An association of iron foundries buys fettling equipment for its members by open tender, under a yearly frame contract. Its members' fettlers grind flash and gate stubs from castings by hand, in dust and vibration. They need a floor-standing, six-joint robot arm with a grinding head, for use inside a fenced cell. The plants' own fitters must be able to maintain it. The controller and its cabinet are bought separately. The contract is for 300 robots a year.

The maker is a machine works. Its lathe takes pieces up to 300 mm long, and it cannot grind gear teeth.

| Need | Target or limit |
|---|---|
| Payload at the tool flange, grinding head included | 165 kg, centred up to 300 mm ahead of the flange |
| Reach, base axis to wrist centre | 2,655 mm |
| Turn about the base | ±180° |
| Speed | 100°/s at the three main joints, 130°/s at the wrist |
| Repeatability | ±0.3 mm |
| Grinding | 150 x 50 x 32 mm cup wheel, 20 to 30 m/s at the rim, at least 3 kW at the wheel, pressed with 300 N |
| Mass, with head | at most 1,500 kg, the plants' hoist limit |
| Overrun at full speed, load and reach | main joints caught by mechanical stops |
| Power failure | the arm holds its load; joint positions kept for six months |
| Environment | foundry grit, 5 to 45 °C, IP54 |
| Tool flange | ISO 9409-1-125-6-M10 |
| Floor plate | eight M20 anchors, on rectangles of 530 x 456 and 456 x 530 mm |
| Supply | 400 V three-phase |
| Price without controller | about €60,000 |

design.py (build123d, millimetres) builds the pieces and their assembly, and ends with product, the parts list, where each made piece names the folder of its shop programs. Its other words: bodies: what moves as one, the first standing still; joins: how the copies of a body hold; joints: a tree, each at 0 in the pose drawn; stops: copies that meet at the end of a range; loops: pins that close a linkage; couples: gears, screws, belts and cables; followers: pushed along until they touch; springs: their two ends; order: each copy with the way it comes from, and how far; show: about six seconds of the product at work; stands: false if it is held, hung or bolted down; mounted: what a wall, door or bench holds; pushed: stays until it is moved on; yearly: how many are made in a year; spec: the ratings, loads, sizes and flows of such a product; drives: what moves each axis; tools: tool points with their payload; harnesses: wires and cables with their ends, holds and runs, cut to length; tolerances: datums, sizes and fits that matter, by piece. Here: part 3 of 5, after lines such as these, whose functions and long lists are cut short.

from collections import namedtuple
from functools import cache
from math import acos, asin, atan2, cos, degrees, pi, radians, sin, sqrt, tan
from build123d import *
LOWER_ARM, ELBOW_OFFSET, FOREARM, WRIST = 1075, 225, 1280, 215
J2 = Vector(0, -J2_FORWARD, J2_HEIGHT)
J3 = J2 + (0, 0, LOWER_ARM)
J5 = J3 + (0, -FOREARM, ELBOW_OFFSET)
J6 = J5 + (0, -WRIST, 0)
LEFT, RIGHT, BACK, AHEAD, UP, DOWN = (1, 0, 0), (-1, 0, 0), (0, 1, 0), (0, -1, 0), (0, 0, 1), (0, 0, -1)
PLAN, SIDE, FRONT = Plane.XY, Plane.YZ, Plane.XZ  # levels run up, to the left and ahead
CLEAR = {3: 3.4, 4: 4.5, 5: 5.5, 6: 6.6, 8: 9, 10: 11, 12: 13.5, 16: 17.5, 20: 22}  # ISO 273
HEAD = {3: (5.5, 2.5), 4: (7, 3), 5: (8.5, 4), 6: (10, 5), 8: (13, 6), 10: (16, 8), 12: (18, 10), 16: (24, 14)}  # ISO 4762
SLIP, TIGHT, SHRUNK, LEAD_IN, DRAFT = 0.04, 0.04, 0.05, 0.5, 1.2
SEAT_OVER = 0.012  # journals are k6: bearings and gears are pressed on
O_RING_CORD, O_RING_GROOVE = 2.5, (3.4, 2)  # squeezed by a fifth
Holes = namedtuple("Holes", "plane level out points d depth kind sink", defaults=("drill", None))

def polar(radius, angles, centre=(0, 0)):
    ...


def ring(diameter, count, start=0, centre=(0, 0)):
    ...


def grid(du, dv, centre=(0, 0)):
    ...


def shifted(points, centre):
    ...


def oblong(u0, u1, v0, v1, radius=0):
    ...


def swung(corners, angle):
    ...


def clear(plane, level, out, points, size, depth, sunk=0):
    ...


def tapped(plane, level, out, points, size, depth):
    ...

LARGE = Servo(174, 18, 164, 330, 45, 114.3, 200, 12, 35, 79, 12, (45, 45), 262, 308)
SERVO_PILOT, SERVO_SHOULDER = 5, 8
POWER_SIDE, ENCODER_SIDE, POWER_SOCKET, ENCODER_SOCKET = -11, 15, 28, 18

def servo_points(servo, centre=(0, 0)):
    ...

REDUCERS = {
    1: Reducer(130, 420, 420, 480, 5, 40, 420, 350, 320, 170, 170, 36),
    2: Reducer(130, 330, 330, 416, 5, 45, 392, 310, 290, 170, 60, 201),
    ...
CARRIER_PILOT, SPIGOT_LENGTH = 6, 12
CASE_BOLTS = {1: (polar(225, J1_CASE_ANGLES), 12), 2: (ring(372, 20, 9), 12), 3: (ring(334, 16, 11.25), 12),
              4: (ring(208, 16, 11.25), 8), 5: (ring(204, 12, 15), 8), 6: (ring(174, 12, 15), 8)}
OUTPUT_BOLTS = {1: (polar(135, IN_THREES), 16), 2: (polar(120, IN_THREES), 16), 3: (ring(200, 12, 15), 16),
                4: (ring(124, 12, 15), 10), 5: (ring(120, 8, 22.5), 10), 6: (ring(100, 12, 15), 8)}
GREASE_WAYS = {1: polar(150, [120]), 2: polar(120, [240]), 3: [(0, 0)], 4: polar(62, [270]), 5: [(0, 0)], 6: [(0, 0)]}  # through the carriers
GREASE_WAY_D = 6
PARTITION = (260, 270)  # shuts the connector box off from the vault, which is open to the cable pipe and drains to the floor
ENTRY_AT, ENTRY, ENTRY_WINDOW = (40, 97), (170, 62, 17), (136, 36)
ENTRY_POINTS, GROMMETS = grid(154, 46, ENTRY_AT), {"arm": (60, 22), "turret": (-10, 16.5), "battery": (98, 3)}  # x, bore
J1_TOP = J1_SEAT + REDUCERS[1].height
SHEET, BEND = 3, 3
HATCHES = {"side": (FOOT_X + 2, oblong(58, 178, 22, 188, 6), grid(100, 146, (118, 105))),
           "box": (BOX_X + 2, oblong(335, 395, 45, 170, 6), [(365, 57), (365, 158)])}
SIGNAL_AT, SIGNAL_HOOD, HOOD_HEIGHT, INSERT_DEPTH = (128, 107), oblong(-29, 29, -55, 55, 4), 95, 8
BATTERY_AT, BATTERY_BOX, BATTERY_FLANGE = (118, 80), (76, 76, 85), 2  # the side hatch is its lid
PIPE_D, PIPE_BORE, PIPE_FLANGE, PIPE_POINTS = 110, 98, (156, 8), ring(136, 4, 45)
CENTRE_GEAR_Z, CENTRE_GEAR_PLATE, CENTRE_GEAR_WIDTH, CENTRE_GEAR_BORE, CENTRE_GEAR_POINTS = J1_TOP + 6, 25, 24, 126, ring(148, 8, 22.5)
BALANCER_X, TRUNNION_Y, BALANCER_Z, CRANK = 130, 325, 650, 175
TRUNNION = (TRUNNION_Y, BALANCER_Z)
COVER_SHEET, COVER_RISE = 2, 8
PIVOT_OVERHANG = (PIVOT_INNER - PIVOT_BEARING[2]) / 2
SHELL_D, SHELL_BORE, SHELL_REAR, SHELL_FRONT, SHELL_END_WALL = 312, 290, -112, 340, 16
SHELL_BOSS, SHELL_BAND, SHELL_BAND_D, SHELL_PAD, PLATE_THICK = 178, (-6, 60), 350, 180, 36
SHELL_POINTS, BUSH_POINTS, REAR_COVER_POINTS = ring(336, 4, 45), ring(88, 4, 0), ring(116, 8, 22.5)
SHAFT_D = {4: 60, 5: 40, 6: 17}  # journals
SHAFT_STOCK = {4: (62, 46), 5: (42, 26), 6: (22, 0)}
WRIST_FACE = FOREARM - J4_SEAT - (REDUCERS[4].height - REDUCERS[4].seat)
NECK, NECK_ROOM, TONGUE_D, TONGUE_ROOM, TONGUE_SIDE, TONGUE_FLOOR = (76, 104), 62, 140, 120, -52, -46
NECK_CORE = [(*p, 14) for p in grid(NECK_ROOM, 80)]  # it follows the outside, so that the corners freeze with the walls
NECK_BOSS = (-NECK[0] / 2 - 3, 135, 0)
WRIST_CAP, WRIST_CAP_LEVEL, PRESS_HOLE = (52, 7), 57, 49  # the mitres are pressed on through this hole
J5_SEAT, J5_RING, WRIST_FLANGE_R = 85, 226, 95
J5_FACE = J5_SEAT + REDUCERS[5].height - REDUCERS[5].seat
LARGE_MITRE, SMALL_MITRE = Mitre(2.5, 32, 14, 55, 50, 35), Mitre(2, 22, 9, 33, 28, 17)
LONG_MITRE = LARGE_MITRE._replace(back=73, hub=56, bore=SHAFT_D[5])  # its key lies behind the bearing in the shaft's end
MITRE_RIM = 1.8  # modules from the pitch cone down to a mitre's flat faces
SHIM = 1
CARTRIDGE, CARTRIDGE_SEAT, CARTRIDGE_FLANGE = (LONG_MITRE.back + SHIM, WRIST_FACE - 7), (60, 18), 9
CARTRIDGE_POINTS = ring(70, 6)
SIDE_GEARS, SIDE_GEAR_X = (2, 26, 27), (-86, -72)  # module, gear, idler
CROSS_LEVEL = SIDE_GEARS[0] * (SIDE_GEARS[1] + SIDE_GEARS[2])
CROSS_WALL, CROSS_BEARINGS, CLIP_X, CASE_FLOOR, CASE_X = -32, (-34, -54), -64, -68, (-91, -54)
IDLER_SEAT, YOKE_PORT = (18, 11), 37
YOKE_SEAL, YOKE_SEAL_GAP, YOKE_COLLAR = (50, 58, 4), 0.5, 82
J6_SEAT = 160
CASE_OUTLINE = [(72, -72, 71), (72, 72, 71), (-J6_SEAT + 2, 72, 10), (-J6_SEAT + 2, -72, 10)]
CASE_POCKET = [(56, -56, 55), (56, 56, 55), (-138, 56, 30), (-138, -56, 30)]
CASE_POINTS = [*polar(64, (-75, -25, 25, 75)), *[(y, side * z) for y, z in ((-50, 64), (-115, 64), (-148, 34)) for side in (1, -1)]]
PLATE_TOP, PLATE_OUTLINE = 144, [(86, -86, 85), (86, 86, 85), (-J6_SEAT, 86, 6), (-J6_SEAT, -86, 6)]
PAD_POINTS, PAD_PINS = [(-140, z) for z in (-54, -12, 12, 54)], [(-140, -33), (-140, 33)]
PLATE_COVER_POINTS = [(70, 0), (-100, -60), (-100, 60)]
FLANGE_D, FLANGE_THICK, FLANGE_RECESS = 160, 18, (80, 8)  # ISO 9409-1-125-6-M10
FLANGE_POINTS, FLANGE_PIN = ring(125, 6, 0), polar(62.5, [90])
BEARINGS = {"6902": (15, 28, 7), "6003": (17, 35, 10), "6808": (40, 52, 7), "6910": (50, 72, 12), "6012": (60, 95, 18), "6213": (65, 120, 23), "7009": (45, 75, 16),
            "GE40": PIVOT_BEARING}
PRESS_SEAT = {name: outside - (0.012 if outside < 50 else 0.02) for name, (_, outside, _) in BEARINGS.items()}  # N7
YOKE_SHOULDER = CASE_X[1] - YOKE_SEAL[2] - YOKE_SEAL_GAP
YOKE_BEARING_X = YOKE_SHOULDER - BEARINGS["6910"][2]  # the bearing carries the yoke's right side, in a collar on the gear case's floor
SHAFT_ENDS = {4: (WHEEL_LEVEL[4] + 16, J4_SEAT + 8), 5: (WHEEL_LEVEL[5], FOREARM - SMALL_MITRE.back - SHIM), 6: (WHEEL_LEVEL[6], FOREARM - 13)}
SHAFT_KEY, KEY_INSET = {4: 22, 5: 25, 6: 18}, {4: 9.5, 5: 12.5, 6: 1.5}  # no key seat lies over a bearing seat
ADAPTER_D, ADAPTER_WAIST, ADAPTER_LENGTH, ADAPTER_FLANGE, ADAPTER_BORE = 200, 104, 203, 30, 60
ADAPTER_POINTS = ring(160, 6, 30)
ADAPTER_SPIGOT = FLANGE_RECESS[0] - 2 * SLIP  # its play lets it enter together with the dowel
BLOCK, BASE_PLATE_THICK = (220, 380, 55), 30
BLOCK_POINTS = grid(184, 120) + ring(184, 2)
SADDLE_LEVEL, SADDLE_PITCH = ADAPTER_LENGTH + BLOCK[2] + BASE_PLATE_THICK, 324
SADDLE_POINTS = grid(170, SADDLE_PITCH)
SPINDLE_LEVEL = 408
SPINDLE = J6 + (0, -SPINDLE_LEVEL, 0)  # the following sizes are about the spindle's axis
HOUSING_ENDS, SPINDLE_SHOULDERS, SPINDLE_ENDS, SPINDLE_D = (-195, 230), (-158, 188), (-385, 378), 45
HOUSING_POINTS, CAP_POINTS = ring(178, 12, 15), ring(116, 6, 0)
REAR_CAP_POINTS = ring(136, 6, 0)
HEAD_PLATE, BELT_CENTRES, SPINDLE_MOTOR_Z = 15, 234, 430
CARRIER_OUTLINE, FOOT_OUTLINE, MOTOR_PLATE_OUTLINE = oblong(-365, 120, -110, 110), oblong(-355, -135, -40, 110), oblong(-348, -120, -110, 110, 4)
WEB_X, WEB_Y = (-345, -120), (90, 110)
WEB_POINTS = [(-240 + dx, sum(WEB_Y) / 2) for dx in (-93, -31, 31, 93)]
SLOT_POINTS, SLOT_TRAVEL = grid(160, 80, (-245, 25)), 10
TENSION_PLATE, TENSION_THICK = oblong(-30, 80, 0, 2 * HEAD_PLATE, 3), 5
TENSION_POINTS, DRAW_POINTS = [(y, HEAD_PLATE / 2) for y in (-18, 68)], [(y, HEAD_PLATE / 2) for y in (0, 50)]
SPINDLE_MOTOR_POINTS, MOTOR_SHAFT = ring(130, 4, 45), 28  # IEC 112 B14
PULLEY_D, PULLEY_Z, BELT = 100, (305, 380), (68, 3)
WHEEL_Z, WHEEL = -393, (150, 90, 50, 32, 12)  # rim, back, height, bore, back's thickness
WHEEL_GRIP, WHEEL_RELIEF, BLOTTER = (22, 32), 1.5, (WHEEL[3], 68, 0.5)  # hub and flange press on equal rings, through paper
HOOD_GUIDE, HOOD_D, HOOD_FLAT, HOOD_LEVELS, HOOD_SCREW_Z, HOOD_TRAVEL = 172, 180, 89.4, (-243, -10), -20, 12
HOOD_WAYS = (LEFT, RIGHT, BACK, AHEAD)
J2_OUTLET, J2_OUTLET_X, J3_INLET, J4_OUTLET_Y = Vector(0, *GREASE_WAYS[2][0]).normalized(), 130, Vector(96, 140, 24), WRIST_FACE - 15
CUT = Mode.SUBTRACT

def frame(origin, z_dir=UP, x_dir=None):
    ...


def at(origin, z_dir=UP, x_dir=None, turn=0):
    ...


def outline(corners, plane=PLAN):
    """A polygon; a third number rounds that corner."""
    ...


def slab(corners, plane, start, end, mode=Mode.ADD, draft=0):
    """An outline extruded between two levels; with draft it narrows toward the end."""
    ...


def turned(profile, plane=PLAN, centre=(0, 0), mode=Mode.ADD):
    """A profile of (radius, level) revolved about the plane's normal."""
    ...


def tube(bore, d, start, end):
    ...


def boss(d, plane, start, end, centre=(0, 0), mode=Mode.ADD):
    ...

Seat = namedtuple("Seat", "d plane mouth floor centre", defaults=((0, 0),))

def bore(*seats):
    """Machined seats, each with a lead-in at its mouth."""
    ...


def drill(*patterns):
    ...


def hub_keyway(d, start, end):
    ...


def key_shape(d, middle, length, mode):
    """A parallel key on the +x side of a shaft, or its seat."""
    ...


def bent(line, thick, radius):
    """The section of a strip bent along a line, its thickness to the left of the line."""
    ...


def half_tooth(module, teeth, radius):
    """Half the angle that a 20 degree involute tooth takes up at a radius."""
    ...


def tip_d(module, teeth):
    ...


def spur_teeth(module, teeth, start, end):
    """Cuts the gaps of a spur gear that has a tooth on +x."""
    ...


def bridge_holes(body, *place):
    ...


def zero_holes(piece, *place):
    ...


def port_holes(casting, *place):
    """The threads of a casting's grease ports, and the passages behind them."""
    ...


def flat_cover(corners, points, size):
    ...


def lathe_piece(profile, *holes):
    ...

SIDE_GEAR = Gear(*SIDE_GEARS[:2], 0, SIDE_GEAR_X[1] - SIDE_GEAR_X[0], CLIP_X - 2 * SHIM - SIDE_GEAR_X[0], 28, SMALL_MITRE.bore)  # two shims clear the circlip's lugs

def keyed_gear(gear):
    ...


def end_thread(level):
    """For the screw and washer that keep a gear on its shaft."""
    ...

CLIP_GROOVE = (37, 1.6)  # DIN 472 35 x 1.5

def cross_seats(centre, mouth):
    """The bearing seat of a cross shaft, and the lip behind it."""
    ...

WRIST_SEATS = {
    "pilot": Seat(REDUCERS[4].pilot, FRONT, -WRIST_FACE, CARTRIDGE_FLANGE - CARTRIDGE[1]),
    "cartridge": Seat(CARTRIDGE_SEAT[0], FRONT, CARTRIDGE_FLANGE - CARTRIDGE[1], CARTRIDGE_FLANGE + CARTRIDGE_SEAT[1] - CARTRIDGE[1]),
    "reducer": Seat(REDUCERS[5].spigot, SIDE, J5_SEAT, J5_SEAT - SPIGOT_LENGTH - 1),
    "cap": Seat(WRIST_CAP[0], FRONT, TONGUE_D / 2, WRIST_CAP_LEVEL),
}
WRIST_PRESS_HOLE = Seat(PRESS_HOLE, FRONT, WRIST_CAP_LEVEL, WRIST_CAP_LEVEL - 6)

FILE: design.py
WRIST_JOURNAL, WRIST_CROSS_SEATS = BEARINGS["6910"][0] + SEAT_OVER, cross_seats((0, 0), YOKE_BEARING_X)
WRIST_HOLES = [tapped(FRONT, -WRIST_FACE, -1, *OUTPUT_BOLTS[4], 18.5), tapped(SIDE, J5_SEAT, 1, *CASE_BOLTS[5], 17),
               tapped(FRONT, WRIST_SEATS["pilot"].floor, -1, CARTRIDGE_POINTS, 4, 9),
               Holes(FRONT, -WRIST_FACE, -1, GREASE_WAYS[4], GREASE_WAY_D, WRIST_FACE - J4_OUTLET_Y + 3, "blind"), *port_holes("Wrist body", J5), *zero_holes("Wrist body", J5)]


@cache
def wrist_body_casting():
    back = J5_SEAT - REDUCERS[5].seat - 2
    with BuildPart() as wrist:
        turned([(0, -WRIST_FACE), (WRIST_FLANGE_R, -WRIST_FACE), (WRIST_FLANGE_R, -228), (84, -216), (80, -196), (68, -186), (66, -172), (0, -172)], FRONT)
        slab([(*p, 10) for p in grid(*NECK)], FRONT, -180, 0)
        slab(oblong(0, 94, -42, 42, 10), SIDE, 0, 46)
        boss(22, SIDE, NECK_BOSS[0], 0, NECK_BOSS[1:])
        turned([(0, TONGUE_SIDE), (TONGUE_D / 2, TONGUE_SIDE, 6), (TONGUE_D / 2, 46), (J5_RING / 2, 46, 8), (J5_RING / 2, J5_SEAT), (0, J5_SEAT)], SIDE)
        boss(WRIST_JOURNAL, SIDE, YOKE_BEARING_X, TONGUE_SIDE)
        turned([(0, CROSS_WALL), (23, CROSS_WALL), (24, TONGUE_FLOOR), (TONGUE_ROOM / 2, TONGUE_FLOOR), (TONGUE_ROOM / 2, back), (REDUCERS[5].rear / 2 + 2, back),
                (REDUCERS[5].rear / 2 + 2, J5_SEAT), (0, J5_SEAT)], SIDE, mode=CUT)
        slab(oblong(0, LONG_MITRE.back + 3, -NECK_ROOM / 2 - 1, NECK_ROOM / 2 + 1, 4), SIDE, 0, back, CUT)  # the long mitre's way in
        boss(WRIST_CAP[0] + 10, FRONT, WRIST_PRESS_HOLE.floor, TONGUE_ROOM / 2 + 2)
        mouth = WRIST_SEATS["cartridge"].floor
        turned([(0, mouth), (46, mouth), (62, -218, 8), (52, -192, 8), (NECK_ROOM / 2 - 1, -182), (0, -182)], FRONT, mode=CUT)
        slab(NECK_CORE, FRONT, -200, -40, CUT)
        bore(*WRIST_SEATS.values(), WRIST_PRESS_HOLE, *WRIST_CROSS_SEATS)
        boss(CLIP_GROOVE[0], SIDE, CLIP_X - CLIP_GROOVE[1], CLIP_X, mode=CUT)
    return wrist.part


def make_wrist_body():
    with BuildPart() as wrist:
        add(wrist_body_casting())
        drill(*WRIST_HOLES)
    return wrist.part

def cartridge_profile():
    """z runs back from J5."""
    (nose, tail), r, width, seat = CARTRIDGE, PRESS_SEAT["6808"] / 2, BEARINGS["6808"][2], (CARTRIDGE_SEAT[0] - SLIP / 2) / 2
    under, outside, free = tail - CARTRIDGE_FLANGE, CARTRIDGE_SEAT[0] / 2 - 1, 24.5
    start = under - CARTRIDGE_SEAT[1]
    return [(r, nose + LEAD_IN), (r + LEAD_IN, nose), (outside - 1, nose), (outside, nose + 1), (outside, start - 8), (seat, start), (seat, under), (41.5, under), (41.5, tail),
            (r + LEAD_IN, tail), (r, tail - LEAD_IN), (r, tail - width), (free, tail - width), (free, nose + 2 * width), (r, nose + 2 * width)]


CARTRIDGE_HOLES = clear(PLAN, CARTRIDGE[1], 1, CARTRIDGE_POINTS, 4, CARTRIDGE_FLANGE, 4)


def make_bearing_cartridge():
    return lathe_piece(cartridge_profile(), CARTRIDGE_HOLES)


CROSS_AT, IDLER_AT = (-CROSS_LEVEL, 0), (-CROSS_LEVEL / 2, 0)
YOKE_SEATS = {"reducer": Seat(REDUCERS[6].spigot, FRONT, J6_SEAT, J6_SEAT - SPIGOT_LENGTH - 1), "bearing": Seat(PRESS_SEAT["6910"], SIDE, YOKE_BEARING_X, YOKE_SHOULDER),
              "seal": Seat(YOKE_SEAL[1], SIDE, YOKE_SHOULDER, CASE_X[1]), "idler": Seat(IDLER_SEAT[0], SIDE, CASE_FLOOR, CASE_FLOOR + IDLER_SEAT[1], IDLER_AT)}
YOKE_CROSS_SEATS = cross_seats(CROSS_AT, CASE_FLOOR)
YOKE_PAD, YOKE_RIB = oblong(-J6_SEAT + 2, -120, -70, 70, 6), [(-56, -84), (-56, -130), (-28, -130), (-28, -122)]
YOKE_HOLES = [tapped(FRONT, J6_SEAT, 1, *CASE_BOLTS[6], 14), tapped(SIDE, CASE_X[0], -1, CASE_POINTS, 5, 10), *port_holes("Wrist yoke", J5),
              tapped(SIDE, J5_FACE, 1, PAD_POINTS, 12, 22), Holes(SIDE, J5_FACE, 1, PAD_PINS, 10, 13, "ream"), *zero_holes("Wrist yoke", J5)]


@cache
def yoke_body():
    rear = J6_SEAT - REDUCERS[6].seat - 2
    with BuildPart() as yoke:
        slab(CASE_OUTLINE, SIDE, *CASE_X)
        turned([(0, 122), (72, 122), (WRIST_FLANGE_R, 136), (WRIST_FLANGE_R, J6_SEAT), (0, J6_SEAT)], FRONT)
        slab([(33 - CROSS_LEVEL, -33, 32), (33 - CROSS_LEVEL, 33, 32), (-130, 33), (-130, -33)], SIDE, CASE_X[1], 35)
        slab(YOKE_PAD, SIDE, 60, J5_FACE)
        for z in (-62, 52):
            slab(YOKE_RIB, PLAN, z, z + 10)
        boss(22, PLAN, -YOKE_PORT, -30, (0, -CROSS_LEVEL))
        slab([(26 - CROSS_LEVEL, -26, 25), (26 - CROSS_LEVEL, 26, 25), (-J6_SEAT, 26), (-J6_SEAT, -26)], SIDE, CROSS_WALL, 27, CUT)
        boss(REDUCERS[6].rear + 4, FRONT, rear, J6_SEAT, mode=CUT)
        slab(CASE_POCKET, SIDE, CASE_X[0] - 10, CASE_FLOOR, CUT)
        slab(oblong(-200, 100, -100, 100), SIDE, CASE_X[0] - 10, CASE_X[0], CUT)
        boss(YOKE_COLLAR, SIDE, YOKE_BEARING_X, CASE_FLOOR)
        bore(*YOKE_SEATS.values(), *YOKE_CROSS_SEATS)
        boss(CLIP_GROOVE[0], SIDE, CLIP_X - CLIP_GROOVE[1], CLIP_X, CROSS_AT, CUT)
    return yoke.part


def make_wrist_yoke():
    with BuildPart() as yoke:
        add(yoke_body())
        drill(*YOKE_HOLES)
    return yoke.part


def make_gear_case_cover():
    return flat_cover(CASE_OUTLINE, CASE_POINTS, 5)


GASKET, GASKET_FITTED = 1.5, 1.2


def make_gear_case_gasket():
    with BuildPart() as gasket:
        slab(CASE_OUTLINE, PLAN, 0, GASKET)
        slab(CASE_POCKET, PLAN, 0, GASKET, CUT)
        drill(clear(PLAN, GASKET, 1, CASE_POINTS, 5, GASKET))
    return gasket.part


YOKE_PLATE_THICK = PLATE_TOP - J5_FACE
YOKE_PLATE_SEAT = Seat(REDUCERS[5].pilot, PLAN, 0, CARRIER_PILOT + 1)
YOKE_PLATE_HOLES = [clear(PLAN, YOKE_PLATE_THICK, 1, *OUTPUT_BOLTS[5], YOKE_PLATE_THICK, 10.5), clear(PLAN, YOKE_PLATE_THICK, 1, PAD_POINTS, 12, YOKE_PLATE_THICK, 12.5),
                    Holes(PLAN, YOKE_PLATE_THICK, 1, PAD_PINS, 10, YOKE_PLATE_THICK + 1, "ream"), tapped(PLAN, YOKE_PLATE_THICK, 1, PLATE_COVER_POINTS, 5, 11),
                    *[holes for kind in (port_holes, zero_holes) for holes in kind("Yoke plate", J5 + (J5_FACE, 0, 0), LEFT)]]


def make_yoke_plate():
    with BuildPart() as plate:
        slab(PLATE_OUTLINE, PLAN, 0, YOKE_PLATE_THICK)
        bore(YOKE_PLATE_SEAT)
        drill(*YOKE_PLATE_HOLES)
    return plate.part


def make_yoke_cover():
    return flat_cover([(81, -81, 80), (81, 81, 80), (5 - J6_SEAT, 81, 4), (5 - J6_SEAT, -81, 4)], PLATE_COVER_POINTS, 5)


CROSS_ENDS = (SIDE_GEAR_X[0], SHAFT_ENDS[6][1] - FOREARM)
CROSS_KEYS = [end + way * (KEY_INSET[6] + SHAFT_KEY[6] / 2) for end, way in zip(CROSS_ENDS, (1, -1))]
CROSS_PROFILE = [(0, CROSS_ENDS[0]), (8, CROSS_ENDS[0]), (8.5 + SEAT_OVER / 2, CROSS_ENDS[0] + 1), (8.5 + SEAT_OVER / 2, CROSS_BEARINGS[1]), (10.5, CROSS_BEARINGS[1]),
                 (10.5, CROSS_BEARINGS[0] - 10), (8.5 + SEAT_OVER / 2, CROSS_BEARINGS[0] - 10), (8.5 + SEAT_OVER / 2, CROSS_ENDS[1] - 1), (8, CROSS_ENDS[1]), (0, CROSS_ENDS[1])]


@cache
def make_cross_shaft():
    with BuildPart() as shaft:
        turned(CROSS_PROFILE)
        for middle in CROSS_KEYS:
            key_shape(SHAFT_D[6], middle, SHAFT_KEY[6], CUT)
        drill(end_thread(CROSS_ENDS[0]))
    return shaft.part


def make_side_gear():
    return keyed_gear(SIDE_GEAR)


IDLER_WIDTH = SIDE_GEAR_X[1] - SIDE_GEAR_X[0]
IDLER_TIP, IDLER_BORE = tip_d(SIDE_GEARS[0], SIDE_GEARS[2]) / 2, PRESS_SEAT["6902"] / 2
IDLER_JOURNAL, IDLER_STUB = (BEARINGS["6902"][0] + 0.01) / 2, (YOKE_SEATS["idler"].d + TIGHT) / 2
IDLER_HUB, IDLER_LIP, IDLER_LENGTH = 18, 13, IDLER_WIDTH + 2  # the lip lies beside the teeth, so that both bearings carry alike
IDLER_PROFILE = [(IDLER_BORE, 0), (IDLER_TIP, 0), (IDLER_TIP, IDLER_WIDTH), (IDLER_HUB, IDLER_WIDTH), (IDLER_HUB, IDLER_LENGTH), (IDLER_LIP, IDLER_LENGTH),
                 (IDLER_LIP, IDLER_WIDTH), (IDLER_BORE, IDLER_WIDTH)]
IDLER_PIN_LENGTH = YOKE_SEATS["idler"].floor - SIDE_GEAR_X[0]
IDLER_PIN_PROFILE = shifted([(0, 0), (7, 0), (IDLER_JOURNAL, 1), (IDLER_JOURNAL, IDLER_WIDTH), (IDLER_STUB, IDLER_WIDTH), (IDLER_STUB, IDLER_PIN_LENGTH - 0.5),
                             (8.5, IDLER_PIN_LENGTH), (0, IDLER_PIN_LENGTH)], (0, SIDE_GEAR_X[0]))


def make_idler_gear():
    with BuildPart() as gear:
        turned(IDLER_PROFILE)
        spur_teeth(SIDE_GEARS[0], SIDE_GEARS[2], 0, IDLER_WIDTH)
    return gear.part


def make_idler_pin():
    return lathe_piece(IDLER_PIN_PROFILE, end_thread(SIDE_GEAR_X[0]))


SHIMS = {17: 22, 40: 43.6, 60: 70}  # each bears on an inner ring only


@cache
def make_small_shim():
    return lathe_piece(tube(17.1, SHIMS[17], 0, SHIM))


@cache
def make_middle_shim():
    return lathe_piece(tube(40.1, SHIMS[40], 0, SHIM))


def make_large_shim():
    return lathe_piece(tube(60.1, SHIMS[60], 0, SHIM))


FLANGE_PROFILE = [(0, CARRIER_PILOT + 0.5), (25, CARRIER_PILOT + 0.5), (25, 0.5), (25.5, 0), (FLANGE_D / 2, 0), (FLANGE_D / 2, FLANGE_THICK - 1), (FLANGE_D / 2 - 1, FLANGE_THICK),
                  (FLANGE_RECESS[0] / 2 + 0.5, FLANGE_THICK), (FLANGE_RECESS[0] / 2, FLANGE_THICK - 0.5), (FLANGE_RECESS[0] / 2, FLANGE_THICK - FLANGE_RECESS[1]),
                  (0, FLANGE_THICK - FLANGE_RECESS[1])]
FLANGE_PROFILE = [(max(r, 12), z) for r, z in FLANGE_PROFILE]
FLANGE_HOLES = [clear(PLAN, FLANGE_THICK, 1, *OUTPUT_BOLTS[6], FLANGE_THICK, 10), Holes(PLAN, FLANGE_THICK, 1, FLANGE_POINTS, 10, FLANGE_THICK, "tap"),
                Holes(PLAN, FLANGE_THICK, 1, FLANGE_PIN, 10, 12, "ream"), *zero_holes("Tool flange", J6 + (0, FLANGE_THICK, 0), AHEAD)]


def make_tool_flange():
    return lathe_piece(FLANGE_PROFILE, *FLANGE_HOLES)


# ================================================================ Grinding head
def adapter_profile():
    r, waist, spigot, end = ADAPTER_D / 2, ADAPTER_WAIST / 2, ADAPTER_SPIGOT / 2, ADAPTER_LENGTH
    half = [(ADAPTER_BORE / 2, -6), (spigot - 1, -6), (spigot, -5), (spigot, 0), (r - 1, 0), (r, 1), (r, ADAPTER_FLANGE - LEAD_IN), (r - LEAD_IN, ADAPTER_FLANGE),
            (waist, ADAPTER_FLANGE)]
    return half + [(u, end - v) for u, v in reversed(half)]


ADAPTER_BOLTS = clear(PLAN, ADAPTER_FLANGE, 1, FLANGE_POINTS, 10, ADAPTER_FLANGE)
ADAPTER_HOLES = [ADAPTER_BOLTS._replace(level=0, out=-1), Holes(PLAN, 0, -1, FLANGE_PIN, 10, 13, "ream"), tapped(PLAN, ADAPTER_LENGTH, 1, ADAPTER_POINTS, 10, 21.5)]


def make_spool_adapter():
    return lathe_piece(adapter_profile(), *ADAPTER_HOLES)


def milled_plate(corners, thick, seats, holes):
    with BuildPart() as plate:
        slab(corners, PLAN, 0, thick)
        bore(*seats)
        drill(*holes)
    return plate.part


BLOCK_SEATS = [Seat(FLANGE_RECESS[0], PLAN, 0, 7)]
BLOCK_HOLES = [clear(PLAN, BLOCK[2], 1, ADAPTER_POINTS, 10, BLOCK[2], 29), tapped(PLAN, BLOCK[2], 1, BLOCK_POINTS, 10, 28), bridge_holes("head", J6 + (0, -ADAPTER_LENGTH, 0), AHEAD)[0]]
BASE_PLATE_HOLES = [clear(PLAN, BASE_PLATE_THICK, 1, BLOCK_POINTS, 10, BASE_PLATE_THICK, 10), clear(PLAN, 0, -1, SADDLE_POINTS, 12, BASE_PLATE_THICK, 13)]


def make_tool_block():
    return milled_plate(grid(*BLOCK[:2]), BLOCK[2], BLOCK_SEATS, BLOCK_HOLES)


def make_spindle_base_plate():
    return milled_plate(grid(*BLOCK[:2]), BASE_PLATE_THICK, [], BASE_PLATE_HOLES)


SADDLE_Y = SPINDLE_LEVEL - SADDLE_LEVEL
FLOAT = 0.6  # the rear bearings slide as the spindle warms
NIP = 0.04  # the nose cap is faced on assembly to clamp the front bearings
HOUSING_SEATS = [Seat(BEARINGS["7009"][1], PLAN, HOUSING_ENDS[0], SPINDLE_SHOULDERS[0]), Seat(BEARINGS["7009"][1], PLAN, HOUSING_ENDS[1], SPINDLE_SHOULDERS[1] - FLOAT)]
HOUSING_HOLES = [tapped(PLAN, HOUSING_ENDS[0], -1, CAP_POINTS, 6, 14), Holes(PLAN, HOUSING_ENDS[1], 1, HOUSING_POINTS, 8, 17, "tap"),
                 tapped(FRONT, -SADDLE_Y, -1, SADDLE_POINTS, 12, 25)]
SADDLES = [[(*p, 4) for p in grid(BLOCK[0], 56, (0, side * SADDLE_PITCH / 2))] for side in (-1, 1)]
SADDLE_RAIL = [(20, 68), (108, 68, 4), (108, SADDLE_Y - 4), (102, SADDLE_Y - 4), (102, 76), (20, 76)]


@cache
def spindle_housing_body():
    nose, tail = HOUSING_ENDS
    with BuildPart() as housing:
        turned([(0, nose), (84, nose), (84, -100), (92, -97), (92, -77), (82, -73), (82, 102), (92, 106), (92, 122), (84, 125), (84, tail - 17), (100, tail - 15), (100, tail), (0, tail)])
        for saddle in SADDLES:
            slab(saddle, FRONT, -66, -SADDLE_Y, draft=DRAFT)
        for side in (-1, 1):
            slab([(side * x, *rest) for x, *rest in SADDLE_RAIL], PLAN, -SADDLE_PITCH / 2, SADDLE_PITCH / 2)
        for centre in BLOCK_POINTS:
            boss(19, FRONT, -60, -SADDLE_Y, centre, CUT)  # the base plate's screws pass here
        turned([(0, nose), (33, nose), (33, -146), (72, -116, 10), (72, 140, 10), (33, 174), (33, tail), (0, tail)], mode=CUT)
        bore(*HOUSING_SEATS)
    return housing.part


def make_spindle_housing():
    with BuildPart() as housing:
        add(spindle_housing_body())
        drill(*HOUSING_HOLES)
    return housing.part


SPINDLE_STOCK = 50  # its shoulders stand above the corners of the 7009 rings
SPINDLE_KEY = (SPINDLE_ENDS[1] - 35, 50)
SPINDLE_HOLES = [tapped(PLAN, SPINDLE_ENDS[0], -1, [(0, 0)], 12, 26), tapped(PLAN, SPINDLE_ENDS[1], 1, [(0, 0)], 12, 26)]


def make_spindle_shaft():
    with BuildPart() as shaft:
        boss(SPINDLE_D + SEAT_OVER, PLAN, *SPINDLE_ENDS)
        boss(SPINDLE_STOCK, PLAN, *SPINDLE_SHOULDERS)
        key_shape(SPINDLE_D, *SPINDLE_KEY, CUT)
        drill(*SPINDLE_HOLES)
    return shaft.part


CAP_SPIGOT = (BEARINGS["7009"][1] - SLIP) / 2
NOSE_CAP_PROFILE = [(27.3, -14), (75, -14), (75, -30), (HOOD_GUIDE / 2, -30), (HOOD_GUIDE / 2, 0), (CAP_SPIGOT, 0), (CAP_SPIGOT, 5 + NIP), (32, 5 + NIP), (32, 2), (27.3, 2)]
NOSE_CAP_HOLES = clear(PLAN, -14, -1, CAP_POINTS, 6, 14, 6)
HOOD_THREADS = [Holes(frame(Vector(way) * (HOOD_GUIDE / 2) + (0, 0, HOOD_SCREW_Z), way), 0, 1, [(0, 0)], 6, 12, "tap") for way in HOOD_WAYS]
NOSE_COLLAR_PROFILE = [((SPINDLE_D - SHRUNK) / 2, 0), (27, 0), (27, 22), (SPINDLE_D / 2 + LEAD_IN, 22), ((SPINDLE_D - SHRUNK) / 2, 21)]
REAR_CAP_PROFILE = [(27.3, FLOAT - HEAD_PLATE - 10), (CAP_SPIGOT - 1, FLOAT - HEAD_PLATE - 10), (CAP_SPIGOT, -HEAD_PLATE - 8), (CAP_SPIGOT, 0), (77, 0), (77, 18), (75, 20), (60, 20), (60, 44), (57, 47), (27.3, 47)]
REAR_CAP_HOLES = clear(PLAN, 20, 1, REAR_CAP_POINTS, 6, 20, 12)
PULLEY_SPACER_PROFILE = tube(SPINDLE_D + 0.1, 54, 0, PULLEY_Z[0] - SPINDLE_SHOULDERS[1] - 32)


def make_nose_cap():
    return lathe_piece(NOSE_CAP_PROFILE, NOSE_CAP_HOLES, *HOOD_THREADS)


def make_nose_collar():
    return lathe_piece(NOSE_COLLAR_PROFILE)


def make_rear_cap():
    return lathe_piece(REAR_CAP_PROFILE, REAR_CAP_HOLES)


def make_pulley_spacer():
    return lathe_piece(PULLEY_SPACER_PROFILE)


PULLEY_WIDTH = PULLEY_Z[1] - PULLEY_Z[0]
CROWN = [(PULLEY_D / 2 - 0.4, 0), (PULLEY_D / 2, 15), (PULLEY_D / 2, PULLEY_WIDTH - 15), (PULLEY_D / 2 - 0.4, PULLEY_WIDTH)]
MOTOR_PULLEY_LENGTH, MOTOR_PULLEY_RECESS = SPINDLE_MOTOR_Z - 4 - PULLEY_Z[0], 60
SPINDLE_PULLEY_PROFILE = [((SPINDLE_D + SLIP) / 2, 1), (SPINDLE_D / 2 + 1, 0), *CROWN, ((SPINDLE_D + SLIP) / 2, PULLEY_WIDTH)]
MOTOR_PULLEY_PROFILE = [(24, 0), *CROWN, (28, PULLEY_WIDTH), (28, MOTOR_PULLEY_LENGTH), (MOTOR_SHAFT / 2, MOTOR_PULLEY_LENGTH), (MOTOR_SHAFT / 2, MOTOR_PULLEY_RECESS), (24, MOTOR_PULLEY_RECESS)]


def make_spindle_pulley():
    with BuildPart() as pulley:
        turned(SPINDLE_PULLEY_PROFILE)
        hub_keyway(SPINDLE_D, 0, PULLEY_WIDTH)
    return pulley.part


def make_motor_pulley():
    with BuildPart() as pulley:
        turned(MOTOR_PULLEY_PROFILE)
        hub_keyway(MOTOR_SHAFT, MOTOR_PULLEY_RECESS, MOTOR_PULLEY_LENGTH)
    return pulley.part


WHEEL_HUB_FLOOR = SPINDLE_ENDS[0] - WHEEL_Z
WHEEL_SPIGOT, WHEEL_FLANGE_THICK, WHEEL_PACK = WHEEL[3] / 2 - 0.05, 12, WHEEL[4] + 2 * BLOTTER[2]
WHEEL_HUB_PROFILE = [(6.75, -10), (WHEEL_SPIGOT, -10), (WHEEL_SPIGOT, 0), (WHEEL_GRIP[1], 0), (42, 2), (42, 10), (29, 13), (29, 32), ((SPINDLE_D - SHRUNK) / 2 + 1, 32),
                     ((SPINDLE_D - SHRUNK) / 2, 31), ((SPINDLE_D - SHRUNK) / 2, WHEEL_HUB_FLOOR), (6.75, WHEEL_HUB_FLOOR)]
WHEEL_FLANGE_PROFILE = [(6.75, WHEEL_RELIEF), (WHEEL_GRIP[0], WHEEL_RELIEF), (WHEEL_GRIP[0], 0), (WHEEL_GRIP[1], 0), (WHEEL_GRIP[1], 7), (20, WHEEL_FLANGE_THICK),
                        (6.75, WHEEL_FLANGE_THICK)]


def make_wheel_hub():
    """Shrunk on the spindle's nose, and drawn against its end by the wheel screw, which is done up to 20 N m."""
    with BuildPart() as hub:
        turned(WHEEL_HUB_PROFILE)
        turned(tube(2 * WHEEL_SPIGOT, 2 * WHEEL_GRIP[0], 0, WHEEL_RELIEF), mode=CUT)
    return hub.part


def make_wheel_flange():
    return lathe_piece(WHEEL_FLANGE_PROFILE)


HOOD_SLOT = oblong(-CLEAR[6] / 2, CLEAR[6] / 2, HOOD_SCREW_Z - HOOD_TRAVEL - CLEAR[6] / 2, HOOD_SCREW_Z + CLEAR[6] / 2, CLEAR[6] / 2 - 0.1)


def make_wheel_hood():
    """Catches the pieces of a burst wheel; flats round its slots seat the washers"""
    with BuildPart() as hood:
        turned(tube(HOOD_GUIDE + 0.2, HOOD_D, *HOOD_LEVELS))
        for plane in (SIDE, FRONT):
            slab(HOOD_SLOT, plane, -HOOD_D, HOOD_D, CUT)
            for side in (1, -1):
                slab(oblong(-20, 20, HOOD_SCREW_Z - HOOD_TRAVEL - 10, 0), plane, side * HOOD_FLAT, side * HOOD_D, CUT)
    return hood.part


MOTOR_AXIS = (-BELT_CENTRES, 0)
# Two folded covers close the belt in, together with the plates and the web; the gap between them lets the motor slide
COVER_EDGE, BELT_COVER_X, BELT_COVER_TOP = CARRIER_OUTLINE[2][1], (-113, 84), 175
BELT_COVER_POINTS = [(-85, HEAD_PLATE / 2), (55, HEAD_PLATE / 2)]
PULLEY_COVER_POINTS, PULLEY_COVER_SIDE = [(-310, HEAD_PLATE / 2), (-160, HEAD_PLATE / 2)], [(0, HEAD_PLATE / 2)]
CARRIER_SEATS = [Seat(BEARINGS["7009"][1], PLAN, HEAD_PLATE, 0)]
CARRIER_HOLES = [clear(PLAN, HEAD_PLATE, 1, HOUSING_POINTS, 8, HEAD_PLATE, 8), Holes(PLAN, HEAD_PLATE, 1, REAR_CAP_POINTS, 6, HEAD_PLATE, "tap"),
                 tapped(SIDE, CARRIER_OUTLINE[0][0], -1, TENSION_POINTS, 6, 17), bridge_holes("head", SPINDLE + (0, 0, HOUSING_ENDS[1]))[1]._replace(depth=HEAD_PLATE, kind="tap"),
                 *[tapped(FRONT, side * COVER_EDGE, side, BELT_COVER_POINTS, 6, 11) for side in (1, -1)]]
FOOT_HOLES = [clear(PLAN, 0, -1, WEB_POINTS, 8, HEAD_PLATE, 8.5), Holes(PLAN, HEAD_PLATE, 1, SLOT_POINTS, 10, HEAD_PLATE, "tap"),
              tapped(SIDE, FOOT_OUTLINE[0][0], -1, DRAW_POINTS, 6, 22)]
TENSION_HOLES = [clear(PLAN, 0, -1, points, 6, TENSION_THICK) for points in (TENSION_POINTS, shifted(DRAW_POINTS, (0, HEAD_PLATE)))]
WEB_Z = (HOUSING_ENDS[1] + 2 * HEAD_PLATE, SPINDLE_MOTOR_Z - HEAD_PLATE)
WEB_HOLES = [tapped(PLAN, 0, -1, WEB_POINTS, 8, 21), tapped(PLAN, WEB_Z[1] - WEB_Z[0], 1, WEB_POINTS, 8, 21)]
MOTOR_PLATE_SEATS = [Seat(110, PLAN, HEAD_PLATE, 0, MOTOR_AXIS)]
MOTOR_PLATE_HOLES = [clear(PLAN, HEAD_PLATE, 1, WEB_POINTS, 8, HEAD_PLATE, 8.5), clear(PLAN, 0, -1, shifted(SPINDLE_MOTOR_POINTS, MOTOR_AXIS), 8, HEAD_PLATE),
                     tapped(FRONT, COVER_EDGE, 1, PULLEY_COVER_POINTS, 6, 11), tapped(SIDE, MOTOR_PLATE_OUTLINE[0][0], -1, PULLEY_COVER_SIDE, 6, 11)]


def make_carrier_plate():
    with BuildPart() as plate:
        add(milled_plate(CARRIER_OUTLINE, HEAD_PLATE, CARRIER_SEATS, CARRIER_HOLES))
        with BuildSketch():
            with Locations(*SLOT_POINTS):
                SlotCenterToCenter(SLOT_TRAVEL, CLEAR[10])
        extrude(amount=HEAD_PLATE, mode=CUT)
    return plate.part


def make_bracket_foot():
    return milled_plate(FOOT_OUTLINE, HEAD_PLATE, [], FOOT_HOLES)


def make_tension_plate():
    """Two screws through it draw the motor's foot back, square, until the belt is tight"""
    return milled_plate(TENSION_PLATE, TENSION_THICK, [], TENSION_HOLES)


def make_bracket_web():
    return milled_plate(oblong(*WEB_X, *WEB_Y), WEB_Z[1] - WEB_Z[0], [], WEB_HOLES)


def make_motor_plate():
    return milled_plate(MOTOR_PLATE_OUTLINE, HEAD_PLATE, MOTOR_PLATE_SEATS, MOTOR_PLATE_HOLES)


BELT_COVER_LINE = [(-COVER_EDGE, 0), (-COVER_EDGE, BELT_COVER_TOP), (COVER_EDGE, BELT_COVER_TOP), (COVER_EDGE, 0)]
BELT_COVER_FLAP = [(0, BELT_COVER_TOP), (BELT_COVER_X[1], BELT_COVER_TOP), (BELT_COVER_X[1], HEAD_PLATE + 2)]
BELT_COVER_HOLES = [clear(FRONT, side * (COVER_EDGE + COVER_SHEET), side, BELT_COVER_POINTS, 6, COVER_SHEET) for side in (1, -1)]
PULLEY_COVER_LINE = [(-121, -COVER_EDGE), (MOTOR_PLATE_OUTLINE[0][0], -COVER_EDGE), (MOTOR_PLATE_OUTLINE[0][0], COVER_EDGE)]
PULLEY_COVER_Z = (HOUSING_ENDS[1] + HEAD_PLATE + 2 - WEB_Z[1], HEAD_PLATE)
PULLEY_COVER_HOLES = [clear(FRONT, COVER_EDGE + COVER_SHEET, 1, PULLEY_COVER_POINTS, 6, COVER_SHEET),
                      clear(SIDE, MOTOR_PLATE_OUTLINE[0][0] - COVER_SHEET, -1, PULLEY_COVER_SIDE, 6, COVER_SHEET)]


def make_belt_cover():
    """Goes over the spindle's pulley, on the carrier plate"""
    flap = COVER_EDGE - BEND - 1
    with BuildPart() as cover:
        slab(bent(BELT_COVER_LINE, COVER_SHEET, BEND), SIDE, BELT_COVER_X[0], BELT_COVER_X[1] - BEND - 1)
        slab(bent(BELT_COVER_FLAP, COVER_SHEET, BEND), FRONT, -flap, flap)
        drill(*BELT_COVER_HOLES)
    return cover.part


def make_pulley_cover():
    """Hangs from the motor plate and slides with it; a notch clears the bracket's foot"""
    with BuildPart() as cover:
        slab(bent(PULLEY_COVER_LINE, COVER_SHEET, BEND), PLAN, *PULLEY_COVER_Z)
        slab(oblong(-360, -340, -45, 120), PLAN, PULLEY_COVER_Z[0] - 1, WEB_Z[0] - WEB_Z[1] + 2, CUT)
        drill(*PULLEY_COVER_HOLES)
    return cover.part


REAR_COVER_PROFILE = [(0, 0), (75, 0), (75, 5), (48, 5), (48, 10), (46, 12), (0, 12)]
REAR_COVER_HOLES = clear(PLAN, 5, 1, REAR_COVER_POINTS, 6, 5)


def make_balancer_cover():
    return lathe_piece(REAR_COVER_PROFILE, REAR_COVER_HOLES)


# ================================================================ Bought parts
@cache
def make_cap_screw(d, length):
    head, key = HEAD[d]
    with BuildPart() as screw:
        turned([(0, -length), (d / 2 - 0.5, -length), (d / 2, 0.5 - length), (d / 2, 0), (head / 2, 0), (head / 2, 0.9 * d), (head / 2 - 0.09 * d, d), (0, d)])
        slab(ring(key / cos(pi / 6), 6), PLAN, 0.45 * d, d, CUT)
    return screw.part


@cache
def make_button_screw():
    """ISO 7380 M5 x 12."""
    with BuildPart() as screw:
        turned([(0, -12), (2.5, -12), (2.5, 0), (4.75, 0), (4.75, 0.5), (3.8, 1.8), (2, 2.75), (0, 2.75)])
        slab(ring(3 / cos(pi / 6), 6), PLAN, 0.8, 2.75, CUT)
    return screw.part


@cache
def make_set_screw(d, length):
    """ISO 4026."""
    with BuildPart() as screw:
        turned([(0, -length), (d / 2 - 1.5, -length), (d / 2, 1.5 - length), (d / 2, 0), (0, 0)])
        slab(ring(d / 2 / cos(pi / 6), 6), PLAN, -0.4 * d, 0, CUT)
    return screw.part


@cache
def make_hexagon(across, height, bore_d=0, stud=None):
    with BuildPart() as nut:
        slab(ring(across / cos(pi / 6), 6), PLAN, 0, height)
        if stud:
            boss(stud[0], PLAN, -stud[1], 0)
        if bore_d:
            boss(bore_d, PLAN, 3 if stud else 0, height, mode=CUT)
    return nut.part


@cache
def make_grease_nipple():
    with BuildPart() as nipple:
        add(make_hexagon(13, 5, stud=(10, 7)))
        turned([(0, 5), (3, 5), (2.3, 10), (3.3, 12), (2, 15), (0, 15)])
    return nipple.part


@cache
def make_ring(bore_d, d, height):
    """Washers, pins and bearing rings."""
    return lathe_piece(tube(bore_d, d, 0, height))


def make_stud(d, length):
    return lathe_piece(tube(0, d, -length, 0))


def race(name, overhang=0):
    bore_d, d, width = BEARINGS[name]
    r = (bore_d + 0.32 * (d - bore_d)) / 2
    return [(r, -overhang), *[(r, width / 2 - 3), (r + 2, width / 2), (r, width / 2 + 3)] * (name in ("6012", "6213")), (r, width + overhang)]


@cache
def make_inner_ring(name):
    skin, r = race(name, PIVOT_OVERHANG * (name == "GE40")), BEARINGS[name][0] / 2
    return lathe_piece([*skin, (r, skin[-1][1]), (r, skin[0][1])])


@cache
def make_outer_ring(name):
    _, d, width = BEARINGS[name]
    return lathe_piece([*race(name), (d / 2, width), (d / 2, 0)])


@cache
def make_key(d, length):
    with BuildPart() as key:
        key_shape(d, 0, length, Mode.ADD)
    return key.part


@cache
def make_circlip():
    with BuildPart() as clip:
        turned(tube(31, CLIP_GROOVE[0], 0, 1.5))
        slab(oblong(0, 20, -4, 4), PLAN, 0, 1.5, CUT)
    return clip.part


def make_lip_seal(shaft, d, width, wall=2):
    r, lip = d / 2, shaft / 2 - 0.2
    return lathe_piece([(r, 0), (r, width), (lip + 1, width), (lip + 1, 0.5 * width), (lip, 0.25 * width), (lip + 1, wall / 2), (lip + 1 + wall, wall / 2),
                        (lip + 1 + wall, width - wall), (r - wall, width - wall), (r - wall, 0)])


@cache
def make_o_ring(bore_d):
    with BuildPart() as o_ring:
        Torus((bore_d + O_RING_CORD) / 2, O_RING_CORD / 2)
    return o_ring.part


def o_ring_groove(bore_d, level, inward):
    middle = bore_d + O_RING_CORD
    turned(tube(middle - O_RING_GROOVE[0], middle + O_RING_GROOVE[0], level, level + inward * O_RING_GROOVE[1]), mode=CUT)


def servo_o_ring(servo):
    return round(servo.pilot) + 4


def servo_holes(servo):
    return clear(PLAN, -servo.thick, -1, servo_points(servo), servo.screw, servo.thick)


def rotor_profile(servo, gap):
    """Front journal, magnet core, brake disc, rear journal and encoder disc."""
    r, core, body, play = servo.shaft / 2 + 4, 0.27 * servo.across, servo.length - servo.cap, gap / 20
    return [(r + play, -35 + gap), (core + gap, -35 + gap), (core + gap, 65 - body - gap), (r + gap, 65 - body - gap), (r + gap, 40 - body + gap), (core + 10 + gap, 40 - body + gap),
            (core + 10 + gap, 34 - body - gap), (10 + play, 34 - body - gap), (10 + play, -body - 18 + play), (25 + gap, -body - 18 + play), (25 + gap, -body - 21 - play), (0, -body - 21 - play)]


def sockets(servo):
    """The mouths of the angled power and encoder sockets; both look toward the flange."""
    power, encoder = (servo.across / 2 + height for height in servo.socket_heights)
    return {"power": (power, POWER_SIDE, POWER_SOCKET / 2 + 8 - servo.power_at), "encoder": (encoder, ENCODER_SIDE, ENCODER_SOCKET / 2 + 8 - servo.encoder_at)}


@cache
def make_servo(servo):
    """The flange's face is z = 0 and the shaft points up."""
    corner, half, body = servo.across / cos(pi / 8), servo.flange / 2, servo.length - servo.cap
    with BuildPart() as stator:
        slab(oblong(-half, half, -half, half, 12), PLAN, -servo.thick, 0)
        slab(ring(corner, 8, 22.5), PLAN, -body, -servo.thick)
        slab(ring(corner - 8, 8, 22.5), PLAN, -body, 5 - servo.length)
        slab(ring(corner - 8, 8, 22.5), PLAN, 5 - servo.length, -servo.length, draft=40)
        boss(servo.pilot - SLIP, PLAN, 0, SERVO_PILOT)
        for (x, y, z), size in zip(sockets(servo).values(), (POWER_SOCKET, ENCODER_SOCKET)):
            middle = z - 8 - size / 2
            slab([(*p, 3) for p in grid(size, size, (y, middle))], SIDE, servo.across / 2 - 8, servo.across / 2 + 3)
            boss(size - 6, SIDE, servo.across / 2, x, (y, middle))
            turned([(0, middle - size / 2), (size / 2 - 1, middle - size / 2, 4), (size / 2 - 1, z), (0, z)], PLAN, (x, y))
        turned([(0, SERVO_PILOT), (servo.shaft / 2 + 4.04, SERVO_PILOT), *rotor_profile(servo, 0.8)], mode=CUT)
        o_ring_groove(servo_o_ring(servo), 0, -1)
        drill(servo_holes(servo))
    return stator.part


def rotor_thread(servo):
    return tapped(PLAN, servo.reach, 1, [(0, 0)], servo.end_screw, 24)


@cache
def make_servo_rotor(servo):
    r = (servo.shaft - SLIP / 2) / 2
    with BuildPart() as rotor:
        turned([(0, servo.reach), (r - 1, servo.reach), (r, servo.reach - 1), (r, SERVO_SHOULDER), (servo.shaft / 2 + 4, SERVO_SHOULDER), *rotor_profile(servo, 0)])
        key_shape(servo.shaft, servo.reach - 19, 32, Mode.ADD)
        drill(rotor_thread(servo))
    return rotor.part


def case_holes(axis):
    """J1 and J2 have tapped flanges; the others are screwed on from their output side."""
    unit, (points, size) = REDUCERS[axis], CASE_BOLTS[axis]
    if axis < 3:
        return tapped(PLAN, unit.seat, -1, [(u, -v) for u, v in points], size, 23)
    return clear(PLAN, unit.top, 1, points, size, unit.top - unit.seat)


def output_holes(axis):
    """J1, J2 and J4 are bolted through their carriers; the others have tapped ones."""
    unit, (points, size) = REDUCERS[axis], OUTPUT_BOLTS[axis]
    if axis in (1, 2, 4):
        return clear(PLAN, 0, -1, points, size, unit.height, 20 if axis == 4 else 34)
    return tapped(PLAN, unit.height, 1, points, size, {3: 26, 5: 18, 6: 14}[axis])


def carrier_skin(unit, play):
    """Where the carrier runs in the case: two main bearings with the pin ring between them."""
    rear, a, b = min(unit.carrier, unit.rear - 16) / 2 + play, round(0.3 * unit.height) + play, round(0.58 * unit.height) - play
    return [(rear, 0), (rear, a), (unit.waist / 2 + play, a), (unit.waist / 2 + play, b), (unit.carrier / 2 + play, b)]


def input_skin(unit, play):
    r, middle = unit.sleeve / 2 + play, round(0.6 * unit.height)
    return [(r, 0), (r, middle - play), (r + 5, middle - play), (r + 5, middle + 10 + play)]


INPUT_BORE = {1: PIPE_D + 4, 2: 0, 3: 0, 4: SHAFT_STOCK[4][1], 5: 0, 6: 0}


def reducer_o_rings(axis):
    """Name: bore, level of the face, and the way into it. Bolts that pass through a carrier have a ring outside them too."""
    unit = REDUCERS[axis]
    rings = {"case": (unit.spigot + 2, unit.seat, 1), "pilot": (unit.pilot + 10, unit.height, -1)}
    if axis in (1, 2, 4):
        rings["carrier"] = (unit.carrier - 24, unit.height, -1)
    if axis == 1:
        rings["pipe"] = (PIPE_D + 8, unit.height + CARRIER_PILOT, -1)
    return rings


def make_reducer_case(axis):
    unit = REDUCERS[axis]
    step, end = max(unit.seat - SPIGOT_LENGTH, 0), unit.height - (12 if axis < 3 else 3)
    rear = [(unit.rear / 2, 0), (unit.rear / 2, step)] if step else []
    with BuildPart() as case:
        turned([*rear, ((unit.spigot - SLIP) / 2, step), ((unit.spigot - SLIP) / 2, unit.seat), (unit.flange / 2, unit.seat), (unit.flange / 2, unit.top - 1), (unit.flange / 2 - 1, unit.top),
                (unit.nose / 2, unit.top), (unit.nose / 2, end - 2), (unit.nose / 2 - 2, end), (unit.carrier / 2 + SLIP, end), *reversed(carrier_skin(unit, SLIP))])
        o_ring_groove(*reducer_o_rings(axis)["case"])
        drill(case_holes(axis))
    return case.part


def make_reducer_carrier(axis):
    unit, hollow = REDUCERS[axis], INPUT_BORE[axis] / 2
    room, pilot = input_skin(unit, SLIP), (unit.pilot - SLIP) / 2
    with BuildPart() as carrier:
        turned([*carrier_skin(unit, 0), (unit.carrier / 2, unit.height), (pilot, unit.height), (pilot, unit.height + CARRIER_PILOT), (hollow, unit.height + CARRIER_PILOT),
                (hollow, room[-1][1]), *reversed(room)])
        for groove in list(reducer_o_rings(axis).values())[1:]:
            o_ring_groove(*groove)
        drill(*carrier_holes(axis))
    return carrier.part


def carrier_holes(axis):
    top = REDUCERS[axis].height + CARRIER_PILOT
    more = {1: [PIPE_THREADS], 6: port_holes("J6 reducer carrier", J5 + (0, -J6_INPUT, 0), AHEAD)}
    return [output_holes(axis), Holes(PLAN, top, 1, GREASE_WAYS[axis], GREASE_WAY_D, top), *more.get(axis, [])]


PIPE_THREADS = tapped(PLAN, REDUCERS[1].height + CARRIER_PILOT, 1, PIPE_POINTS, 6, 14)
CENTRE_GEAR_THREADS = tapped(PLAN, J1_TOP - CENTRE_GEAR_Z, -1, CENTRE_GEAR_POINTS, 8, 16)
J5_INPUT = J5_SEAT - REDUCERS[5].seat
J6_INPUT = J6_SEAT - REDUCERS[6].seat
STUB_KEY, STUB_SPARE = {5: 20, 6: 13}, 2
STUB_SHOULDER = {5: LARGE_MITRE.back - J5_INPUT, 6: SMALL_MITRE.back + CROSS_LEVEL - J6_INPUT}
STUB_END = {axis: STUB_SHOULDER[axis] - key - STUB_SPARE for axis, key in STUB_KEY.items()}
# The mitres slide onto their stubs and are clamped by end screws, so that no press bears on a reducer's bearings
INPUT_THREADS = {1: [CENTRE_GEAR_THREADS], 5: [tapped(PLAN, STUB_END[5], -1, [(0, 0)], 12, 24)], 6: [end_thread(STUB_END[6])]}


def make_reducer_input(axis):
    """J1 has a flange for the centre gear, J2 to J4 a keyed bore, J5 and J6 a keyed stub for a mitre gear."""
    unit, hollow = REDUCERS[axis], INPUT_BORE[axis] / 2
    skin = input_skin(unit, 0)
    with BuildPart() as shaft:
        turned([(hollow, 0), *skin, (hollow, skin[-1][1])])
        if axis == 1:
            face = CENTRE_GEAR_THREADS.level
            turned(tube(2 * hollow, unit.sleeve, face, 0))
            turned(tube(2 * hollow, CENTRE_GEAR_BORE - SLIP, face - 10, face))
        elif axis < 5:
            d = SHAFT_D[4] if axis == 4 else LARGE.shaft
            bore(Seat(d + SLIP, PLAN, 0, 40 if axis == 4 else 58))
            hub_keyway(d, 0, 40 if axis == 4 else 58)
        else:
            mitre, shoulder, end, key = LARGE_MITRE if axis == 5 else SMALL_MITRE, STUB_SHOULDER[axis], STUB_END[axis], STUB_KEY[axis]
            r = (mitre.bore - SLIP / 2) / 2
            boss(unit.sleeve, PLAN, shoulder, 0)
            turned([(0, end), (r - 1, end), (r, end + 1), (r, shoulder), (0, shoulder)])
            key_shape(mitre.bore, shoulder - key / 2 - 0.5, key, Mode.ADD)
        drill(*INPUT_THREADS.get(axis, []))
    return shaft.part


def mitre_front(mitre):
    """How far a mitre gear's front face lies from its apex."""
    cone = mitre.module * mitre.teeth / sqrt(2)
    return (1 - mitre.face / cone) * (cone + MITRE_RIM * mitre.module) / sqrt(2)

@cache
def make_mitre_gear(mitre):
    """Its apex is the origin, its hub points up, and a tooth lies on +x."""
    module, cone, virtual = mitre.module, mitre.module * mitre.teeth / sqrt(2), mitre.teeth * sqrt(2)
    toe = 1 - mitre.face / cone

    def on_cone(height, share=1):
        return share * (cone + height) / sqrt(2), share * (cone - height) / sqrt(2)

    flank = [polar(cone + h, [180 / virtual - half_tooth(module, virtual, cone + h) + 0.1])[0] for h in (-1.25 * module, -0.6 * module, 0, 0.6 * module, 1.3 * module)]
    gap = [(u - cone, v) for u, v in flank] + [(u - cone, -v) for u, v in reversed(flank)]
    sections = [outline([(u * s, v * s) for u, v in gap], Plane(Vector(1, 0, 1) * (s * cone / sqrt(2)), (1, 0, -1), (1, 0, 1))) for s in (toe - 0.05, 1.05)]
    heel, front, r = on_cone(-MITRE_RIM * module), on_cone(-MITRE_RIM * module, toe), mitre.bore / 2
    with BuildPart() as gear:
        turned([(r, front[1]), front, on_cone(module, toe), on_cone(module), heel, (mitre.hub / 2, heel[1]), (mitre.hub / 2, mitre.back), (r + LEAD_IN, mitre.back), (r, mitre.back - LEAD_IN)])
        tool = loft(sections, ruled=True, mode=Mode.PRIVATE)
        with PolarLocations(0, mitre.teeth, 180 / mitre.teeth):
            add(tool, mode=CUT)
        hub_keyway(mitre.bore, 0, mitre.back)
    return gear.part


def make_sealing_cap():
    r, height = WRIST_CAP[0] / 2, WRIST_CAP[1]
    return lathe_piece([(r - 2, 0), (r - LEAD_IN, 0), (r, LEAD_IN), (r, height), (0, height), (0, height - 2), (r - 2, height - 2)])


def make_battery_box():
    _, corners, points = HATCHES["side"]
    with BuildPart() as box:
        slab(corners, PLAN, 0, BATTERY_FLANGE)
        slab([(*p, 12) for p in grid(*BATTERY_BOX[:2], BATTERY_AT)], PLAN, -BATTERY_BOX[2], 0)
        drill(clear(PLAN, BATTERY_FLANGE, 1, points, 6, BATTERY_FLANGE))
    return box.part


def hood_threads(pitches):
    return tapped(PLAN, 0, -1, grid(*pitches), 4, 9)


def make_connector(corners, window, pitches):
    with BuildPart() as hood:
        slab(corners, PLAN, 0, HOOD_HEIGHT)
        slab([(*p, 3) for p in grid(window[0] - 1, window[1] - 1)], PLAN, -SHEET - INSERT_DEPTH, 0)
        drill(hood_threads(pitches))
    return hood.part


ENTRY_HOLES = clear(FRONT, -PARTITION[1] - ENTRY[2], -1, ENTRY_POINTS, 5, ENTRY[2])


def make_cable_entry():
    with BuildPart() as entry:
        slab([(*p, 5) for p in grid(*ENTRY[:2], ENTRY_AT)], FRONT, -PARTITION[1], ENTRY_HOLES.level)
        drill(ENTRY_HOLES, *[ENTRY_HOLES._replace(points=[(x, ENTRY_AT[1])], d=d) for x, d in GROMMETS.values()])
    return entry.part


SPINDLE_MOTOR_THREADS = tapped(PLAN, 0, -1, SPINDLE_MOTOR_POINTS, 8, 16)
SPINDLE_ROTOR_THREAD = tapped(PLAN, -63, -1, [(0, 0)], 10, 26)
TERMINAL_BOX, MOTOR_GLAND = oblong(-52, 52, 62, 176, 16), Vector(-74, -150, 120)


def induction_rotor(gap):
    return [(17 + gap / 10, -3.5), (17 + gap / 10, 50 - gap / 10), (52 + gap, 50 - gap / 10), (52 + gap, 190 + gap / 10), (15 + gap / 10, 190 + gap / 10), (15 + gap / 10, 250 + gap), (0, 250 + gap)]


def make_spindle_motor():
    """IEC 112 B34: the flange's face is z = 0, the shaft points down, the feet lie to -x and the terminal box to -y."""
    with BuildPart() as motor:
        turned([(0, -3.5), (55 - SLIP / 2, -3.5), (55 - SLIP / 2, 0), (80, 0), (80, 14), (94, 22), (94, 40), (86, 42), (86, 205), (106, 205), (106, 226), (111, 226),
                (111, 272, 30), (88, 316, 6), (0, 316)])
        for angle in range(0, 360, 10):
            if not 230 < angle < 310:
                slab(swung([(84, -2.6), (106, -1.4), (106, 1.4), (84, 2.6)], angle), PLAN, 44, 203)
        for centre in ring(196, 4, 45):
            boss(20, PLAN, 20, 56, centre)
        for z in (52, 160):
            for side in (-1, 1):
                slab([(-60, side * 55), (-98, side * 78), (-98, side * 115), (-112, side * 115), (-112, side * 58), (-78, side * 30)], PLAN, z, z + 38)
                boss(12, SIDE, -112, -98, (side * 97, z + 19), CUT)
        slab(TERMINAL_BOX, FRONT, 70, 172)
        slab(oblong(-56, 56, 58, 180, 20), FRONT, 172, 196, draft=12)
        slab(ring(26, 6, 0, (MOTOR_GLAND.Y, MOTOR_GLAND.Z)), SIDE, MOTOR_GLAND.X, TERMINAL_BOX[0][0])
        slab(swung(oblong(84, 108, -20, 20), 50), PLAN, 95, 160)
        for radius, count in ((26, 8), (46, 14), (66, 20)):
            drill(Holes(PLAN, 316, 1, ring(2 * radius, count), 17, 30))
        turned([(0, -3.5), *induction_rotor(0.5)], mode=CUT)
        drill(SPINDLE_MOTOR_THREADS)
    return motor.part


def make_spindle_motor_rotor():
    with BuildPart() as rotor:
        turned([(0, -63), (13, -63), ((MOTOR_SHAFT - SLIP) / 2, -62), ((MOTOR_SHAFT - SLIP) / 2, -4), (17, -4), *induction_rotor(0)[1:]])
        key_shape(MOTOR_SHAFT, -35, 45, Mode.ADD)
        drill(SPINDLE_ROTOR_THREAD)
    return rotor.part


def make_belt():
    with BuildPart() as belt:
        with BuildSketch():
            SlotCenterToCenter(BELT_CENTRES, PULLEY_D + 2 * BELT[1])
            SlotCenterToCenter(BELT_CENTRES, PULLEY_D, mode=CUT)
        extrude(amount=BELT[0] / 2, both=True)
    return belt.part


def make_cup_wheel():
    rim, back, height, hole, web = WHEEL
    return lathe_piece([(hole / 2, 0), (back / 2, 0), (rim / 2, height - 8), (rim / 2, height), (rim / 2 - 14, height), (back / 2 - 8, web), (hole / 2, web)])


# ================================================================ Places
HOME, ON_ARM, ON_ELBOW, ON_WRIST, ON_HEAD = Location(), Pos(J2), Pos(J3), Pos(J5), Pos(SPINDLE)
ON_BALANCER = at((BALANCER_X, *TRUNNION), AHEAD)
ON_FRONT_PLATE = ON_BALANCER * Pos(0, 0, SHELL_FRONT)
ON_BUSH = ON_FRONT_PLATE * Pos(0, 0, PLATE_THICK)
ON_REAR_COVER = ON_BALANCER * at((0, 0, SHELL_REAR), DOWN)
